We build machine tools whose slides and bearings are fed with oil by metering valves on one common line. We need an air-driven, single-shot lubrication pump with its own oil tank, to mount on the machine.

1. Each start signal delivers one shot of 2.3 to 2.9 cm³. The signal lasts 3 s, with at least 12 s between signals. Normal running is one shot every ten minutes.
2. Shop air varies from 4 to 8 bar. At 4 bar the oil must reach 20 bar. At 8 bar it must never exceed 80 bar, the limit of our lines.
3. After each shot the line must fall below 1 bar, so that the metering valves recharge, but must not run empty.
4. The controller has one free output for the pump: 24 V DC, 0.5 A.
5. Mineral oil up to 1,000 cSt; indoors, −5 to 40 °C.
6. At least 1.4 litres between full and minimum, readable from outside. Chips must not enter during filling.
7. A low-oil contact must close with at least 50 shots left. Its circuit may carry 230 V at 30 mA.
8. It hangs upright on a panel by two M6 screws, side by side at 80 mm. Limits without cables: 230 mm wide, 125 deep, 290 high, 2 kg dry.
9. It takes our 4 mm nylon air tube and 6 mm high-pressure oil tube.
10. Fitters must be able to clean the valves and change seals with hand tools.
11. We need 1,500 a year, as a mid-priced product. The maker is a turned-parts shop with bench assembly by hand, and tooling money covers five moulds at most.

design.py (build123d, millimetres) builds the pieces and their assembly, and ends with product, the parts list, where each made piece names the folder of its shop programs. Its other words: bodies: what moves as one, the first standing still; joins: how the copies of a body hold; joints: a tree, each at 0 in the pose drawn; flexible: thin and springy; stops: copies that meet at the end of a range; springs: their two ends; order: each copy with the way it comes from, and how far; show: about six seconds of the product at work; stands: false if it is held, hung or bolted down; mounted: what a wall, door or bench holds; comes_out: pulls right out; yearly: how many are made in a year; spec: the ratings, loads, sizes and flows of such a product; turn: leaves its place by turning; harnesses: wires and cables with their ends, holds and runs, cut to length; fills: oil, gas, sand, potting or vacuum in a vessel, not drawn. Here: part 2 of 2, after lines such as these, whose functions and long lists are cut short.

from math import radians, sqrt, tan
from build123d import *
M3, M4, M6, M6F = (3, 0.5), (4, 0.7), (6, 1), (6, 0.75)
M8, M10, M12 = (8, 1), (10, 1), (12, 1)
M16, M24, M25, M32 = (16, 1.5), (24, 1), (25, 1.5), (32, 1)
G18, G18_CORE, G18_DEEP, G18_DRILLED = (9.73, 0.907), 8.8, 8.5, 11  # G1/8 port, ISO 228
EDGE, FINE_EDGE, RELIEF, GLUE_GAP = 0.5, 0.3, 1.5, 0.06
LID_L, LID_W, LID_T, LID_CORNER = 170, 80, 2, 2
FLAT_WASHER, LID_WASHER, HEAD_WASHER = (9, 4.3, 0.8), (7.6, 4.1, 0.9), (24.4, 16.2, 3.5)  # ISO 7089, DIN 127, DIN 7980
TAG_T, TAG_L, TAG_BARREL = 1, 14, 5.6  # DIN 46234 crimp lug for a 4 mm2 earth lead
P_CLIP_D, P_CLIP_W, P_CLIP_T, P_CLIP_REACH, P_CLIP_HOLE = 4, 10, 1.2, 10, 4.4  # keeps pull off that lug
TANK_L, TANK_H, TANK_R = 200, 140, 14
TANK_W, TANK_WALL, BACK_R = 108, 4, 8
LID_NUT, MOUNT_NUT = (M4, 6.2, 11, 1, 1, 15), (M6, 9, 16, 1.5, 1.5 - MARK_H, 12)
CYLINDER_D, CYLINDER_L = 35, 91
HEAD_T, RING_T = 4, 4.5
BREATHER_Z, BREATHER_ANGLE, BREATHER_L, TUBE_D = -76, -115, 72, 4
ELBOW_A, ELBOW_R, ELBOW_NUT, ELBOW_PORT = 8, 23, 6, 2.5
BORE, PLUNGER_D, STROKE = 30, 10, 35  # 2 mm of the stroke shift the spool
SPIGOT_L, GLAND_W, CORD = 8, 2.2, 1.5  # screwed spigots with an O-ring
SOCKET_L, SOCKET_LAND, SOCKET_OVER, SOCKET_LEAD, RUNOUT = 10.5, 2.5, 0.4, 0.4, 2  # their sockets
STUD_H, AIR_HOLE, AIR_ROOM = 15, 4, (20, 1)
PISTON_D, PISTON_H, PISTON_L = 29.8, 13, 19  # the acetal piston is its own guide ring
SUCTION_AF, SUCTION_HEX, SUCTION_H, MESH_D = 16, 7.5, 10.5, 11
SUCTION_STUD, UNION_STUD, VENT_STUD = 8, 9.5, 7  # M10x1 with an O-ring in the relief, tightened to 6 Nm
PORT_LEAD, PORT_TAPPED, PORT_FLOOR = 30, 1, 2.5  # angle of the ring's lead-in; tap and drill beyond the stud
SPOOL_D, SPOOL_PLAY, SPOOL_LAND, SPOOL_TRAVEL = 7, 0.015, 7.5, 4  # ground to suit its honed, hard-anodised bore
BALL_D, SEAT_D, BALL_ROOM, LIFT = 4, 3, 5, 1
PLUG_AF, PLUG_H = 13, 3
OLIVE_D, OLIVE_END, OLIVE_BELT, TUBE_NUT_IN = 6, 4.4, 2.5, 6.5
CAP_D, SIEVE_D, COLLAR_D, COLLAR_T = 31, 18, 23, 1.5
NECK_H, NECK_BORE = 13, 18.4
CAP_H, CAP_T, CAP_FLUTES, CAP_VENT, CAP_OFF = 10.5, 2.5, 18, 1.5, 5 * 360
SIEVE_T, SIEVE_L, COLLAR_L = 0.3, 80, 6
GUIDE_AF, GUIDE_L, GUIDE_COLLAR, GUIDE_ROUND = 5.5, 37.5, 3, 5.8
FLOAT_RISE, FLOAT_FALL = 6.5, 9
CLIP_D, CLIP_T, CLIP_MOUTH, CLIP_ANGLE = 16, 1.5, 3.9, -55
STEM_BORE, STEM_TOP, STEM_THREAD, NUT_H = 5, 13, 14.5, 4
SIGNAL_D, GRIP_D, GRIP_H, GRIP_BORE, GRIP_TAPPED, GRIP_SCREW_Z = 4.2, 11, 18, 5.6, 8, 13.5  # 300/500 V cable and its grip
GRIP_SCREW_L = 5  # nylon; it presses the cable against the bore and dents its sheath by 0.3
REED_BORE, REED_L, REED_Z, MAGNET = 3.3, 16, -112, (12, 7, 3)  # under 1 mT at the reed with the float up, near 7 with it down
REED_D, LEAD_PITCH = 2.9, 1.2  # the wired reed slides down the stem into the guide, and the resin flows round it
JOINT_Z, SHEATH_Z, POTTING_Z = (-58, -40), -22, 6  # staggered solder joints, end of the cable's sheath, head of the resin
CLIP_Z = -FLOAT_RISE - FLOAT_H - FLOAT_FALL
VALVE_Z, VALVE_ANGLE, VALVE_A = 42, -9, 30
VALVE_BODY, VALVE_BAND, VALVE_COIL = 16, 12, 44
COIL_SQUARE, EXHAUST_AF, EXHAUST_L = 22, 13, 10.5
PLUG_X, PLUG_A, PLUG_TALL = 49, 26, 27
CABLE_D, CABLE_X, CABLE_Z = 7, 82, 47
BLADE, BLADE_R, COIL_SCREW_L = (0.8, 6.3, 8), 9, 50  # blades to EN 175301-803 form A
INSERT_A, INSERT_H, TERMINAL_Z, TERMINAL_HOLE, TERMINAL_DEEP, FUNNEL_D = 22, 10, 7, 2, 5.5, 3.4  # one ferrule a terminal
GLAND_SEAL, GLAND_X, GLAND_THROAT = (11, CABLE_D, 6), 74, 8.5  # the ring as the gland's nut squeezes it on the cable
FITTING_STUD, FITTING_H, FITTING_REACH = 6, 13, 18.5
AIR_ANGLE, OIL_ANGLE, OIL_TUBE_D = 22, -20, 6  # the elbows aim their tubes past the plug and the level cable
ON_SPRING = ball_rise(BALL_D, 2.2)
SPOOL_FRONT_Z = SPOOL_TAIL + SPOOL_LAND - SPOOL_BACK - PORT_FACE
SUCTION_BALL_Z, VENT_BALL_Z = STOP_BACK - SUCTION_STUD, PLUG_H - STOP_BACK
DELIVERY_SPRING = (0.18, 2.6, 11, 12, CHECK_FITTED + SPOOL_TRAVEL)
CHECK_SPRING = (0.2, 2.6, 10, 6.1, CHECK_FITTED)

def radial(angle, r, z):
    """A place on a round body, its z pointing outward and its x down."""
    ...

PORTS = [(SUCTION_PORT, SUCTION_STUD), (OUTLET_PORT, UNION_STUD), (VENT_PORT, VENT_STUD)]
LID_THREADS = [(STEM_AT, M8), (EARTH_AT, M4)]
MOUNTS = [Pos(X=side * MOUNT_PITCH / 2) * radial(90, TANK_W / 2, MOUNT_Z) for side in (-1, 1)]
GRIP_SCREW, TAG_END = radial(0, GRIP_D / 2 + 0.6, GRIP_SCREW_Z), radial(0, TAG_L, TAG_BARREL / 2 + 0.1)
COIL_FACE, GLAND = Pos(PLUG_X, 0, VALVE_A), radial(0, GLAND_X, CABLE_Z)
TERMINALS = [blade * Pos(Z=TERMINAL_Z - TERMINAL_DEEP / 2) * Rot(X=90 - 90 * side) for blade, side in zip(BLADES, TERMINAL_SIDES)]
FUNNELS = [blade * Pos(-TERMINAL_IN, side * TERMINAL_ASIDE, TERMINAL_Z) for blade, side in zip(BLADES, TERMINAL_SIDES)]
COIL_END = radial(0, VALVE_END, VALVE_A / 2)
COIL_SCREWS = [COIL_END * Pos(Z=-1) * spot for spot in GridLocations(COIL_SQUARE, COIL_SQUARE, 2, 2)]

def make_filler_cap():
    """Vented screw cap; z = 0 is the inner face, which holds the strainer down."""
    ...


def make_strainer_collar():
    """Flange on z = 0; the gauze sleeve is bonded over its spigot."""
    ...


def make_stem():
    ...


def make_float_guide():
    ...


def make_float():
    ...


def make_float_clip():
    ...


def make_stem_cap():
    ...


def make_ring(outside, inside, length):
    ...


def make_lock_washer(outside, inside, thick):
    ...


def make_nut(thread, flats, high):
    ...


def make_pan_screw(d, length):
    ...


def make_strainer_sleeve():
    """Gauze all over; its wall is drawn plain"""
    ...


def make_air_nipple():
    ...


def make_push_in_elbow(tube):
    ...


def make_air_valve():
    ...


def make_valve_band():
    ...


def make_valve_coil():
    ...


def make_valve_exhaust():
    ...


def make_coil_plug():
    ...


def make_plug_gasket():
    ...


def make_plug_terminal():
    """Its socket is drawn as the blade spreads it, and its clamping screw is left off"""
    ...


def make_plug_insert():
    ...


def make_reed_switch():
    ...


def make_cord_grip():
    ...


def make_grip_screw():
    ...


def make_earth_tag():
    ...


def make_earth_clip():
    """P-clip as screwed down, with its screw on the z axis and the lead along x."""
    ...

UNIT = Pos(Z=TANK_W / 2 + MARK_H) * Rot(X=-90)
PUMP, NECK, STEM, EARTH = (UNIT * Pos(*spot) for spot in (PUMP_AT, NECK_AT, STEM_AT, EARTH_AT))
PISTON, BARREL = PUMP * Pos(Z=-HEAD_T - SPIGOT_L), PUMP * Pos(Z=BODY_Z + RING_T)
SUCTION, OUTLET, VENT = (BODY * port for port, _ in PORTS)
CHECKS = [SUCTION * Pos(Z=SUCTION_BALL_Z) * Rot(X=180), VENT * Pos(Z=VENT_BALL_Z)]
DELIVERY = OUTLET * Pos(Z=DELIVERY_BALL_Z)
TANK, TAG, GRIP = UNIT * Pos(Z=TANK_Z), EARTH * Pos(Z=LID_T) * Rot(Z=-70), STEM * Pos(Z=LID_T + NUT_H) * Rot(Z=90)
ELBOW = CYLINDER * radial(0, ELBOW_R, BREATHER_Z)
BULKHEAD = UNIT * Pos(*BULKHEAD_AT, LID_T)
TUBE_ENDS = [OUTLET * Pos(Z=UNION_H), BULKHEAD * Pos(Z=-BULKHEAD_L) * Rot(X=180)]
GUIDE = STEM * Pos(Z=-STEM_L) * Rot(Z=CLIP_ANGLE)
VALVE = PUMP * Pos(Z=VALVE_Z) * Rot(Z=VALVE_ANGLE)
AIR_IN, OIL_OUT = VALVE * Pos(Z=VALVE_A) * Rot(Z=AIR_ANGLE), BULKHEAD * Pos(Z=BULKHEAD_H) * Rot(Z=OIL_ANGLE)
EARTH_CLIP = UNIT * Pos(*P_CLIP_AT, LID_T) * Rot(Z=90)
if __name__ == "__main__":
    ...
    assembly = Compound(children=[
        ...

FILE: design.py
        NECK * Pos(Z=NECK_H) * make_strainer_collar(),  # Strainer collar-1
        NECK * Pos(Z=NECK_H - EDGE - SIEVE_L) * make_strainer_sleeve(),  # Strainer gauze-1
        NECK * Pos(Z=NECK_H + COLLAR_T) * make_filler_cap(),  # Filler cap-1
        STEM * make_stem(),  # Stem-1
        STEM * Pos(Z=LID_T) * make_nut(M8, 13, NUT_H),  # Stem nut-1
        GRIP * make_cord_grip(),  # Cord grip-1
        GRIP * make_grip_screw(),  # Cord grip screw-1
        STEM * Pos(Z=REED_Z) * make_reed_switch(),  # Reed switch-1
        GUIDE * make_float_guide(),  # Float guide-1
        GUIDE * Pos(Z=-FLOAT_RISE) * make_float(),  # Float-1
        GUIDE * Pos(Z=-FLOAT_RISE - MAGNET[2]) * make_ring(*MAGNET),  # Magnet-1
        GUIDE * Pos(Z=CLIP_Z - CLIP_T) * make_float_clip(),  # Float clip-1
        GUIDE * Pos(Z=-GUIDE_L) * make_stem_cap(),  # Stem cap-1
        TAG * make_earth_tag(),  # Earth tag-1
        TAG * Pos(Z=TAG_T) * make_lock_washer(*LID_WASHER),  # Earth washer-1
        TAG * Pos(Z=TAG_T + LID_WASHER[2]) * make_pan_screw(4, 5),  # Earth screw-1
        EARTH_CLIP * make_earth_clip(),  # Earth clip-1
        PUMP * Pos(Z=STUD_H) * make_air_nipple(),  # Air nipple-1
        VALVE * make_air_valve(),  # Air valve-1
        VALVE * make_valve_band(),  # Valve band-1
        VALVE * make_valve_coil(),  # Valve coil-1
        VALVE * COIL_END * make_valve_exhaust(),  # Valve exhaust-1
        *[VALVE * spot * make_pan_screw(3, COIL_SCREW_L) for spot in COIL_SCREWS],  # Coil screw
        VALVE * make_coil_plug(),  # Coil plug-1
        VALVE * make_plug_insert(),  # Plug insert-1
        *[VALVE * spot * make_plug_terminal() for spot in TERMINALS],  # Plug terminal
        VALVE * GLAND * make_ring(*GLAND_SEAL),  # Plug gland seal-1
        VALVE * make_plug_gasket(),  # Plug gasket-1
        VALVE * Pos(PLUG_X, 0, VALVE_A + PLUG_TALL) * make_pan_screw(3, 35),  # Plug screw-1
        AIR_IN * make_push_in_elbow(TUBE_D),  # Air elbow-1
    ])


def at(place, z=0, x=0, y=0):
    return list((place * Pos(x, y, z)).position)


def way(place, z=1, x=0, y=0):
    return list(Vector(at(place, z, x, y)) - place.position)


def screwed(male, thread, z0, z1, place=Location()):
    return {"male": male, "d": thread[0], "pitch": thread[1], "from": at(place, z0), "to": at(place, z1)}


def made(folder, material, finish, *threads):
    return {"folder": folder, "material": material, "finish": finish, "threads": list(threads)}


def bought(name, material, finish, grams, *threads):
    return {"bought": name, "material": material, "finish": finish, "grams": grams, "threads": list(threads)}


def rivet_nut(name, nut, grams):
    thread, _, _, high, *_ = nut
    return {**bought(name, "zinc steel", "zinc steel", grams, screwed(False, thread, 0, -1.25 * thread[0], Pos(Z=-TANK_WALL - high))), "set": True}


def wire_end(by, on, place, **more):
    return {"by": by, "on": on, "at": at(place), "out": way(place), **more}


def in_line(by, place, z=0, **more):
    return {"by": by, "at": at(place, z), "along": way(place), **more}


def to_machine(x, y, z, angle):
    """Where a lead or tube leaves the unit; its length beyond is not drawn"""
    place = UNIT * Pos(x, y) * radial(angle, 0, z)
    return {"by": "open", "at": at(place), "out": way(place, -1)}


def cable(kind, d, cores):
    return {"kind": kind, "d": d, "from": "machine", "to": "sheath", "cores": [[net, pin, pin, colour, amps] for net, pin, colour, amps in cores]}


def tube_line(name, kind, d, elbow, place, length, machine):
    return {"name": name, "ends": {"elbow": wire_end("fitting", elbow, place * radial(0, FITTING_REACH, FITTING_H)), "machine": machine},
            "runs": [["elbow", length, "machine"]], "cables": [{"kind": kind, "d": d, "from": "elbow", "to": "machine"}]}


def slide(name, place, low, high, on="frame", **more):
    return {"name": name, "type": "slide", "on": on, "moves": name, "at": at(place), "axis": way(place), "range": [low, high], **more}


def put(copies, place=UNIT, side=1, travel=30):
    return {"put": copies.split(", "), "from": way(place, side), "travel": travel}


def every(piece, count):
    return ", ".join(f"{piece}-{n + 1}" for n in range(count))


def group(name, first, *steps):
    return {"group": name, "steps": [{"put": first.split(", ")}, *steps]}


STEEL, CASE_STEEL, ALLOY, BRASS = "free-cutting steel 11SMnPb30", "case-hardening steel 16MnCr5", "aluminium 6061-T6", "brass C360"
MILD_STEEL, SPOOL_STEEL, ACETAL = "mild steel S235", "bearing steel 100Cr6", "acetal (POM)"
SOLENOID = "direct-acting solenoid valve 3/2, G1/8, closed at rest, hand override, 24 V DC 8 W, 10 bar"
BLOCK_ELBOW = "compression elbow M6x0.75 taper thread, 4 mm tube, with nut and olive"
CORD_GRIP = "female cord grip M8 x 1, thread 8 mm, cord 4 to 5.4 mm, nylon clamping screw"
COIL_PLUG = "coil plug EN 175301-803 form A, 2 poles and earth, 250 V 10 A, screw terminals to 1.5 mm2, cable gland and cord grip 6 to 8 mm"
NYLON, PIPE_STUD = "#e6e4d4 plastic", screwed(True, G18, 0, -FITTING_STUD)

# Wiring. Cores: net, pin, colour, amps; the machine fuses and switches both circuits
COIL_VOLTS, COIL_WATTS, LEVEL_AMPS = 24, 8, 0.5
COIL_AMPS = round(COIL_WATTS / COIL_VOLTS, 2)
COIL_CORES = [("VALVE_24V", "1", "brown", COIL_AMPS), ("VALVE_0V", "2", "blue", COIL_AMPS), ("PE", "PE", "green-yellow", 0)]
LEVEL_CORES = [("LEVEL_FEED", "1", "brown", LEVEL_AMPS), ("LEVEL_LOW", "2", "blue", LEVEL_AMPS)]
# In the plug: pin, free length, crown of the core's bow; earth is the longest, and tears out last
CORE_BOWS = [("1", 23, (1, 6, 19)), ("2", 23, (1, -6, 19)), ("PE", 27, (-1, 4.5, 21.5))]

VALVE_CABLE = {
    "name": "Valve cable", "after": "Coil plug-1",
    "ends": {"machine": to_machine(108, 6, 86, 48),
             "sheath": in_line("strip", VALVE * radial(0, PLUG_X + INSERT_A / 2, CABLE_Z), on="Coil plug-1"),
             **{f"coil {pin}": wire_end("ferrule", f"Plug terminal-{n + 1}", VALVE * FUNNELS[n]) for n, (_, pin, *_) in enumerate(COIL_CORES)}},
    "holds": {"gland": in_line("Plug gland seal-1", VALVE * GLAND, GLAND_SEAL[2] / 2)},
    "runs": [["machine", 68.5, "gland", 17, "sheath"],
             *[{"via": ["sheath", length, at(VALVE * COIL_FACE * Pos(crown)), f"coil {pin}"], "dressed": True} for pin, length, crown in CORE_BOWS]],
    "cables": [cable("3x0.75 grey oil-resistant PVC cable 300/500 V", CABLE_D, COIL_CORES)],
    "wires": [[net, f"sheath.{pin}", f"coil {pin}.1", f"0.75 mm2 {colour}", amps] for net, pin, colour, amps in COIL_CORES],
}
LEVEL_CABLE = {  # each joint is soldered and heat-shrunk on the bench, before the reed goes into the stem
    "name": "Level cable", "after": "Reed switch-1",
    "ends": {"machine": to_machine(74, 30, 39, 10), "sheath": in_line("strip", STEM, SHEATH_Z),
             "joint 1": in_line("splice", STEM, JOINT_Z[0]), "joint 2": in_line("splice", STEM, JOINT_Z[1]),
             "reed": wire_end("lead", "Reed switch-1", STEM * Pos(Z=REED_Z + REED_L), row=way(STEM, 0, 1), pitch=LEAD_PITCH)},
    "holds": {"potting": in_line("glue", STEM, POTTING_Z, on="Stem-1", after="Stem cap-1"),
              "grip": in_line("Cord grip-1", GRIP * Pos(X=(SIGNAL_D - GRIP_BORE) / 2), GRIP_SCREW_Z, after="Cord grip-1")},
    "runs": [["machine", 85, "grip", 13.5, "potting", 28, "sheath", 18, "joint 2", 18, "joint 1", 38, "reed"]],
    "cables": [cable("2x0.25 black PUR cable 300/500 V", SIGNAL_D, LEVEL_CORES)],
    "wires": [*[[net, f"sheath.{pin}", f"joint {pin}.1", f"0.25 mm2 {colour}", amps] for net, pin, colour, amps in LEVEL_CORES],
              *[[net, f"joint {pin}.1", f"reed.{pin}", "AWG24 white PTFE 600 V", amps] for net, pin, _, amps in LEVEL_CORES]],
}
EARTH_LEAD = {  # round the stem, through the clip and up along the machine's panel
    "name": "Earth lead", "after": "Earth tag-1",
    "ends": {"lid": wire_end("ring M4", "Lid-1", TAG * TAG_END, drawn="Earth tag-1"), "machine": to_machine(55, 48, 34, 0)},
    "holds": {"clip": in_line("Earth clip-1", EARTH_CLIP * Pos(Y=-P_CLIP_REACH) * radial(0, 0, P_CLIP_T + P_CLIP_D / 2), after="Earth clip-1")},
    "runs": [["lid", 60, "clip", 58, "machine"]],
    "wires": [["PE", "lid.1", "machine.1", "4 mm2 green-yellow"]],
}
AIR_LINE = tube_line("Air line", "white nylon hose 4x2.5", TUBE_D, "Air elbow-1", AIR_IN, 116, to_machine(105, 16, 98, 22))
OIL_LINE = tube_line("Oil line", "white high-pressure nylon hose 6x3", OIL_TUBE_D, "Oil elbow-1", OIL_OUT, 122, to_machine(83, 17, 37, 52))

product = {
    "name": "Pneumatic lubrication pump",
    "yearly": 1500,
    "fills": [
        {"in": "Tank-1", "of": "mineral oil", "litres": 1.7},
        {"in": "Stem-1", "of": "potting", "litres": 0.0009},  # anchors the signal cable and insulates its joints
        {"in": "Float guide-1", "of": "potting", "litres": 0.0002},  # embeds the reed and its live ends
    ],
    "stands": False,
    "mounted": ["Mounting nut-1", "Mounting nut-2"],  # two M6 screws from the machine's panel carry it upright
    "pieces": {
        "Lid": made("lid", MILD_STEEL, "#4a2814 paint", *[screwed(False, t, 0, LID_T, Pos(*spot)) for spot, t in LID_THREADS]),
        "Gasket": made("gasket", "cork", "#33231c rubber"),  # nitrile-bonded cork
        "Tank": made("tank", "HDPE", "#d8d27a clear plastic"),
        "Head": made("head", STEEL, "blackened steel", screwed(True, M16, 2.5, STUD_H), screwed(True, M32, -HEAD_T - GLAND_W, -HEAD_T - SPIGOT_L)),
        "Cylinder": made("cylinder", ALLOY, "#5c5a5e anodised aluminium", screwed(False, M32, -SOCKET_LAND, RUNOUT - SOCKET_L),
                         screwed(False, M32, SOCKET_LAND - CYLINDER_L, SOCKET_L - RUNOUT - CYLINDER_L)),
        "Barrel": made("barrel", STEEL, "blackened steel", screwed(True, M32, GLAND_W, SPIGOT_L), screwed(True, M24, -RING_T - GLAND_W, -RING_T - SPIGOT_L)),
        "Piston": made("piston", ACETAL, "white plastic"),
        "Plunger": made("plunger", CASE_STEEL, "steel"),
        "Return spring": made("return_spring", "spring steel", "steel"),
        "Valve body": made("valve_body", ALLOY, "aluminium", screwed(False, M24, -SOCKET_LAND, RUNOUT - SOCKET_L),
                           *[screwed(False, M10, -SOCKET_LAND, -length - PORT_TAPPED, port) for port, length in PORTS]),
        "Suction housing": made("suction_housing", STEEL, "zinc steel", screwed(True, M10, -GLAND_W, -SUCTION_STUD)),
        "Outlet union": made("outlet_union", STEEL, "zinc steel", screwed(True, M10, -GLAND_W, -UNION_STUD)),
        "Vent plug": made("vent_plug", STEEL, "zinc steel", screwed(True, M10, -GLAND_W, -VENT_STUD)),
        "Ball stop": made("ball_stop", BRASS, "brass"),
        "Riser tube": made("riser_tube", MILD_STEEL, "zinc steel"),
        "Spool": made("spool", SPOOL_STEEL, "steel"),
        "Check spring": made("check_spring", "stainless steel 304", "stainless steel"),
        "Delivery spring": made("delivery_spring", "stainless steel 304", "stainless steel"),
        "Bulkhead": made("bulkhead", STEEL, "zinc steel"),
        "Filler neck": made("filler_neck", STEEL, "zinc steel", screwed(True, M25, LID_T, NECK_H)),
        "Filler cap": made("filler_cap", "PP", "black plastic", screwed(False, M25, -1, CAP_T - CAP_H)),
        "Strainer collar": made("strainer_collar", "PA6", "black plastic"),
        "Stem": made("stem", BRASS, "brass", screwed(True, M8, STEM_TOP - STEM_THREAD, STEM_TOP)),
        "Float guide": made("float_guide", BRASS, "brass"),
        "Float": made("float", "foam", "#ddd6b4 plastic"),  # hard closed-cell nitrile foam, under 0.45 g/cm3
        "Float clip": {**made("float_clip", ACETAL, "black plastic"), "flexible": True},
        "Stem cap": made("stem_cap", "PA6", "black plastic"),
        "Rivet nut": rivet_nut("slotted blind rivet nut M4 for plastics, flat head 11, grip 2 to 7, steel", LID_NUT, 2.5),
        "Mounting nut": rivet_nut("closed-end knurled blind rivet nut M6, flat head 16 with NBR seal, grip 3 to 5.5, steel", MOUNT_NUT, 7),
        "Lid screw": {"bought": "ISO4762 M4x20"},  # an angled key reaches the one under the coil
        "Flat washer": {"bought": "ISO7089 M4"},
        "Lid washer": bought("spring lock washer M4, DIN 127 B, 4.1 x 7.6 x 0.9", "spring steel", "zinc steel", 0.2),
        "Earth screw": {"bought": "ISO7045 M4x5"},
        "Earth washer": bought("spring lock washer M4, DIN 127 B, 4.1 x 7.6 x 0.9", "spring steel", "zinc steel", 0.2),
        "Head nut": bought("thin nut ISO 8675 M16x1.5", "zinc steel", "zinc steel", 18, screwed(False, M16, 0, 8)),
        "Stem nut": bought("thin panel nut M8x1, hexagon 13, 4 thick, brass", "brass", "nickel", 3, screwed(False, M8, 0, NUT_H)),
        "Bulkhead nut": bought("thin panel nut M12x1, hexagon 17, 4 thick, brass", "brass", "nickel", 5, screwed(False, M12, 0, NUT_H)),
        "Neck nut": bought("gland lock nut M25x1.5, hexagon 30, 3.5 thick, brass", "brass", "nickel", 9, screwed(False, M25, 0, 3.5)),
        "Head washer": bought("spring lock washer M16, DIN 7980, square section, 16.2 x 24.4 x 3.5", "spring steel", "zinc steel", 7),
        "Port O-ring": {"bought": "ORING 8x1.5", "material": "rubber NBR"},
        "Cylinder O-ring": {"bought": "ORING 30x1.5", "material": "rubber NBR"},
        "Piston seal": bought("pneumatic piston lip seal 24 x 30 x 4, NBR u-cup, 12 bar", "rubber NBR", "black rubber", 0.9),
        "Plunger O-ring": {"bought": "ORING 9.5x2", "material": "rubber NBR"},
        "Body O-ring": {"bought": "ORING 22x1.5", "material": "rubber NBR"},
        "Check ball": {"bought": "BALL 4"},
        "Delivery ball": {"bought": "BALL 4"},
        "Plunger pin": {**bought("slotted spring pin ISO 8752 3 x 20, heavy duty, 6.32 kN", "spring steel", "oiled spring steel", 0.7), "flexible": True},
        "Suction gauze": bought("wire gauze disc 11, 0.4 mm mesh", "stainless steel 304", "stainless steel", 0.1),
        "Strainer gauze": bought("wire gauze sleeve 18 x 80, closed end, 0.25 mm mesh", "stainless steel 304", "stainless steel", 4),
        "Breather tube": bought("nylon tube 4 x 2.5", "PA6", NYLON, 0.6),
        "Olive": bought("double cone ring DIN 3862, 4 mm tube", "brass", "brass", 0.4),
        "Tube nut": bought("tube nut DIN 3871 M8x1, 4 mm tube", "zinc steel", "zinc steel", 3, screwed(True, M8, 0.5, -TUBE_NUT_IN)),
        "Breather elbow": bought(BLOCK_ELBOW, "brass", "brass", 6, screwed(True, M6F, -ELBOW_A / 2, BORE / 2 + 0.1 - ELBOW_R),
                                 screwed(False, M6F, 0, -ELBOW_PORT, radial(180, ELBOW_A / 2, 0))),
        "Breather nut": bought(BLOCK_ELBOW, "zinc steel", "zinc steel", 1.2, screwed(True, M6F, ELBOW_PORT, -ELBOW_PORT)),
        "Oil elbow": bought("high-pressure push-in elbow R1/8 taper thread, 6 mm tube, 150 bar", "brass", "nickel", 25, PIPE_STUD),
        "Air elbow": bought("all-metal push-in elbow R1/8 taper thread, 4 mm tube, 16 bar", "brass", "nickel", 20, PIPE_STUD),
        "Air nipple": bought("long hexagon nipple R1/8, taper threads", "zinc steel", "zinc steel", 28, PIPE_STUD,
                             screwed(True, G18, 0, FITTING_STUD, Pos(Z=VALVE_Z - STUD_H))),
        "Air valve": bought(SOLENOID, "PA6-GF30", "black plastic", 25, screwed(False, G18, 0, G18_DEEP), screwed(False, G18, VALVE_A, VALVE_A - G18_DEEP)),
        "Valve band": bought(SOLENOID, "brass", "#b9a98a steel", 55, *[screwed(False, M3, 1 - VALVE_COIL, -2 - COIL_SCREW_L, spot) for spot in COIL_SCREWS]),
        "Valve coil": bought(SOLENOID, "PA6 over copper", "black plastic", 130, screwed(False, M3, 0, -10, COIL_FACE),
                             screwed(False, G18, 0, -G18_DEEP, COIL_END)),
        "Valve exhaust": bought(SOLENOID, "brass", "nickel", 12, PIPE_STUD, screwed(False, G18, EXHAUST_L, EXHAUST_L - G18_DEEP)),
        "Coil screw": bought("tie screw M3x50, pan head, comes with the air valve", "zinc steel", "zinc steel", 3, screwed(True, M3, -30, -COIL_SCREW_L)),
        "Plug screw": {"bought": "ISO7045 M3x35"},
        "Coil plug": bought(COIL_PLUG, "PA6", "black plastic", 15),
        "Plug insert": bought(COIL_PLUG, "PA6", "black plastic", 4.5),
        "Plug terminal": bought(COIL_PLUG, "brass", "tin", 0.6),
        "Plug gland seal": bought(COIL_PLUG, "rubber NBR", "black rubber", 0.4),
        "Plug gasket": bought("flat gasket for EN 175301-803 form A, 28 x 28 x 1.5", "rubber NBR", "black rubber", 1.4),
        "Reed switch": bought("reed switch 240 V 0.5 A 10 W, pull-in 25 to 35 AT, 2.2 glass in a 2.5 kV sleeve, two 600 V PTFE leads", "glass", "clear", 0.3),
        "Magnet": bought("ring magnet 12 x 7 x 3, ferrite, magnetised along", "ferrite", "dark grey", 1.1),
        "Cord grip": bought(CORD_GRIP, "brass", "brass", 9, screwed(False, M8, 0, GRIP_TAPPED), screwed(False, M3, -0.8, -3.3, GRIP_SCREW)),
        "Cord grip screw": bought(CORD_GRIP, "PA6", NYLON, 0.04, screwed(True, M3, 0, -GRIP_SCREW_L, GRIP_SCREW)),
        "Earth tag": bought("crimp ring terminal DIN 46234 4-6, M4, 2.5 to 6 mm2", "copper, tinned", "tin", 1.4),
        "Earth clip": {**bought("nylon P-clip 4 mm, 10 wide, M4, black", "PA6", "black plastic", 0.55), "flexible": True},
    },
    "bodies": {
        "frame": ["Lid-1"], "piston": ["Piston-1", "Piston seal-1", "Plunger-1", "Plunger pin-1"], "spool": ["Spool-1"],
        "delivery": ["Delivery ball-1"], "suction": ["Check ball-1"], "vent": ["Check ball-2"],
        "float": ["Float-1", "Magnet-1"], "cap": ["Filler cap-1"], "strainer": ["Strainer collar-1", "Strainer gauze-1"],
    },
    "joins": [
        *[[nut, "Tank-1", "crimp"] for nut in (*every("Rivet nut", 6).split(", "), "Mounting nut-1", "Mounting nut-2")],
        ["Ball stop-1", "Suction housing-1", "press"], ["Ball stop-2", "Vent plug-1", "press"], ["Ball stop-3", "Outlet union-1", "press"],
        ["Suction gauze-1", "Suction housing-1", "crimp"],  # the rim is peened over the disc, but drawn as turned
        ["Breather nut-1", "Breather tube-1", "crimp"],  # it grips by an olive that isn't drawn
        ["Olive-1", "Riser tube-1", "crimp"], ["Olive-2", "Riser tube-1", "crimp"], ["Strainer gauze-1", "Strainer collar-1", "glue"],
        ["Float guide-1", "Stem-1", "solder"], ["Reed switch-1", "Float guide-1", "glue"], ["Stem cap-1", "Float guide-1", "glue"],
        ["Float-1", "Magnet-1", "overmould"], ["Float clip-1", "Float guide-1", "snap"], ["Plunger pin-1", "Piston-1", "press"],
        ["Bulkhead nut-1", "Bulkhead-1", "glue"], ["Breather elbow-1", "Cylinder-1", "glue"],  # screwed in with thread locker
    ],
    "joints": [
        slide("piston", PISTON, -STROKE, 0),
        slide("spool", OUTLET * Pos(Z=SPOOL_FRONT_Z), 0, SPOOL_TRAVEL, holds_by="load"),
        slide("delivery", DELIVERY, 0, LIFT, on="spool", holds_by="load", after={"spool": SPOOL_TRAVEL}),
        slide("suction", SUCTION * Pos(Z=SUCTION_BALL_Z), -LIFT, 0, holds_by="load"),
        slide("vent", VENT * Pos(Z=VENT_BALL_Z), 0, LIFT, holds_by="load"),
        slide("float", GUIDE * Pos(Z=-FLOAT_RISE), -FLOAT_FALL, FLOAT_RISE, holds_by="load"),
        {"name": "cap", "type": "screw", "on": "frame", "moves": "cap", "at": at(NECK, NECK_H), "axis": way(NECK),
         "pitch": M25[1], "range": [0, CAP_OFF], "comes_out": True},
        slide("strainer", NECK * Pos(Z=NECK_H), 0, SIEVE_L + EDGE, after={"cap": CAP_OFF}, comes_out=True),
    ],

    "stops": [
        {"joint": "piston", "at": 0, "between": ["Piston-1", "Head-1"]},
        {"joint": "piston", "at": -STROKE, "between": ["Piston-1", "Barrel-1"]},
        {"joint": "spool", "at": 0, "between": ["Spool-1", "Valve body-1"]},
        {"joint": "spool", "at": SPOOL_TRAVEL, "between": ["Spool-1", "Outlet union-1"]},
        {"joint": "delivery", "at": 0, "between": ["Delivery ball-1", "Spool-1"]},
        {"joint": "delivery", "at": LIFT, "between": ["Delivery ball-1", "Ball stop-3"]},
        {"joint": "suction", "at": -LIFT, "between": ["Check ball-1", "Ball stop-1"]},
        {"joint": "suction", "at": 0, "between": ["Check ball-1", "Suction housing-1"]},
        {"joint": "vent", "at": 0, "between": ["Check ball-2", "Vent plug-1"]},
        {"joint": "vent", "at": LIFT, "between": ["Check ball-2", "Ball stop-2"]},
        {"joint": "float", "at": FLOAT_RISE, "between": ["Magnet-1", "Stem-1"]},
        {"joint": "float", "at": -FLOAT_FALL, "between": ["Float-1", "Float clip-1"]},
        {"joint": "cap", "at": 0, "between": ["Filler cap-1", "Strainer collar-1"]},
        {"joint": "strainer", "at": 0, "between": ["Strainer collar-1", "Filler neck-1"]},
    ],
    "springs": [
        {"copy": "Return spring-1", "from": ["frame", at(BARREL, SPIGOT_L)], "to": ["piston", at(PISTON, -PISTON_H)]},
        *[{"copy": copy, "from": [body, at(place, ON_SPRING)], "to": ["frame", at(place, ON_SPRING + coil[4])]} for copy, body, place, coil in (
            ("Check spring-1", "suction", CHECKS[0], CHECK_SPRING), ("Check spring-2", "vent", CHECKS[1], CHECK_SPRING),
            ("Delivery spring-1", "delivery", DELIVERY, DELIVERY_SPRING))],
    ],
    "harnesses": [VALVE_CABLE, LEVEL_CABLE, EARTH_LEAD, AIR_LINE, OIL_LINE],
    "order": [
        group("suction valve", "Suction housing-1", put("Suction gauze-1", SUCTION),
              *[put(copy, SUCTION, -1) for copy in ("Check ball-1", "Check spring-1", "Ball stop-1", "Port O-ring-1")]),
        group("vent valve", "Vent plug-1", *[put(copy, VENT) for copy in ("Check ball-2", "Check spring-2", "Ball stop-2")], put("Port O-ring-2", VENT, -1)),
        group("outlet", "Outlet union-1", *[put(copy, OUTLET, -1) for copy in ("Ball stop-3", "Delivery spring-1", "Port O-ring-3")]),
        group("valves", "Valve body-1", *[put(copy, OUTLET) for copy in ("Spool-1", "Delivery ball-1", "@outlet")],
              put("@vent valve", VENT), put("@suction valve", SUCTION)),
        group("riser", "Riser tube-1", *[put(f"{piece}-{n + 1}", end, -1, 20) for n, end in enumerate(TUBE_ENDS) for piece in ("Tube nut", "Olive")]),
        group("ram", "Piston-1", put("Piston seal-1"), put("Plunger-1", side=-1), put("Plunger pin-1", PISTON * Rot(Y=90))),
        group("top", "Head-1", put("Cylinder O-ring-1", side=-1)),
        group("pump", "Barrel-1", put("Plunger O-ring-1"), put("Cylinder O-ring-2", travel=40), put("Body O-ring-1", side=-1),
              put("Cylinder-1", travel=40), put("Return spring-1", travel=90), put("@ram", travel=80), put("@top"), put("@valves", side=-1),
              put("Breather elbow-1, Breather nut-1", ELBOW), put("Breather tube-1"), put("@riser", OUTLET)),
        group("buoy", "Magnet-1", put("Float-1", side=-1)),
        group("wired reed", "Reed switch-1"),
        group("level switch", "Stem-1", put("Float guide-1", side=-1), put("@wired reed", travel=130), put("Stem cap-1", side=-1)),
        group("strainer", "Strainer collar-1", put("Strainer gauze-1", side=-1)),
        {"put": ["Lid-1"]},
        put("Gasket-1", side=-1), put("Filler neck-1", side=-1), put("Neck nut-1"), put("Bulkhead-1"), put("Bulkhead nut-1", side=-1),
        put("@level switch", side=-1), put("Stem nut-1"), put("Cord grip-1, Cord grip screw-1"),  # the cable's free end leads through lid, nut and grip
        put("Earth tag-1"), put("Earth washer-1"), put("Earth screw-1"),
        put("@buoy", side=-1, travel=45), put("Float clip-1", GUIDE * Rot(Y=-90), travel=12),
        put("@pump", side=-1), put("Head washer-1"), put("Head nut-1"),
        put("Oil elbow-1"), put("Air nipple-1"),
        group("reservoir", "Tank-1", put(every("Rivet nut", 6)), put(every("Mounting nut", 2), TANK * MOUNTS[0])),
        # Swung a little about the pump and slid away from the filler end, the lid lifts straight out
        {"put": ["@reservoir"], "turn": {"at": at(PUMP), "axis": way(PUMP), "angle": 6}, "path": [way(UNIT, -0.5, -24, -8), way(UNIT, -TANK_H)]},
        put("Earth clip-1"), put(every("Flat washer", 6)), put(every("Lid washer", 6)), put(every("Lid screw", 6)),
        # The valve comes with its four screws in and is screwed on whole
        put("Air valve-1, Valve band-1, Valve coil-1, Valve exhaust-1"), put(every("Coil screw", 4), VALVE * COIL_SCREWS[0], travel=70),
        group("wired plug", "Coil plug-1, Plug insert-1, Plug gland seal-1, " + every("Plug terminal", 3)),
        put("Plug gasket-1"), put("@wired plug"), put("Plug screw-1", travel=40), put("Air elbow-1"),
        put("@strainer", travel=90), put("Filler cap-1"),
    ],
    "show": [
        {"move": {"float": FLOAT_RISE}, "seconds": 0.6},
        {"move": {"spool": SPOOL_TRAVEL, "piston": -2}, "seconds": 0.3},
        {"move": {"delivery": LIFT, "piston": -5}, "seconds": 0.2},
        {"move": {"piston": -STROKE}, "seconds": 1.2},
        {"move": {"delivery": 0}, "seconds": 0.3},
        {"move": {"spool": 0, "vent": LIFT, "piston": 2 - STROKE}, "seconds": 0.4},
        {"move": {"suction": -LIFT, "piston": 5 - STROKE}, "seconds": 0.2},
        {"move": {"piston": 0, "vent": 0}, "seconds": 1.2},
        {"move": {"suction": 0, "float": -FLOAT_FALL}, "seconds": 1},
        {"move": {"cap": CAP_OFF}, "seconds": 1},
    ],
    "spec": {
        "volts": COIL_VOLTS, "watts": COIL_WATTS, "celsius": [-5, 40],  # the coil's; the level contact takes up to 240 V, fused at 0.5 A in the machine
        "mates": [["Bulkhead-1", "G1/8 port"], ["Air valve-1", "G1/8 port"], ["Mounting nut-1", "M6"], ["Mounting nut-2", "M6"]],
        "work": [{"drive": "piston", "by": "fluid", "out": "piston", "travel": STROKE, "newtons": 470, "rated": 565}],
        "loads": [{"in": "Cylinder-1", "bar": 8}, {"in": "Valve body-1", "bar": 72}, {"in": "Barrel-1", "bar": 72}],
        "flows": [
            {"of": "air", "bar": 8, "in": at(PUMP, VALVE_Z), "out": at(PISTON, 0.5), "bore": 3},
            {"of": "mineral oil", "bar": 72, "in": at(SUCTION, SUCTION_HEX), "out": at(BULKHEAD, 5), "bore": 1.5,
             "open": {"suction": -LIFT, "spool": SPOOL_TRAVEL, "delivery": LIFT}, "shut": {"suction": 0, "spool": SPOOL_TRAVEL, "delivery": 0}},
            {"of": "mineral oil", "bar": 72, "in": at(BULKHEAD, 5), "out": at(VENT, PLUG_H - EDGE), "bore": 1.5,
             "open": {"spool": 0, "vent": LIFT}, "shut": {"spool": SPOOL_TRAVEL, "vent": LIFT}},
        ],
    },
}
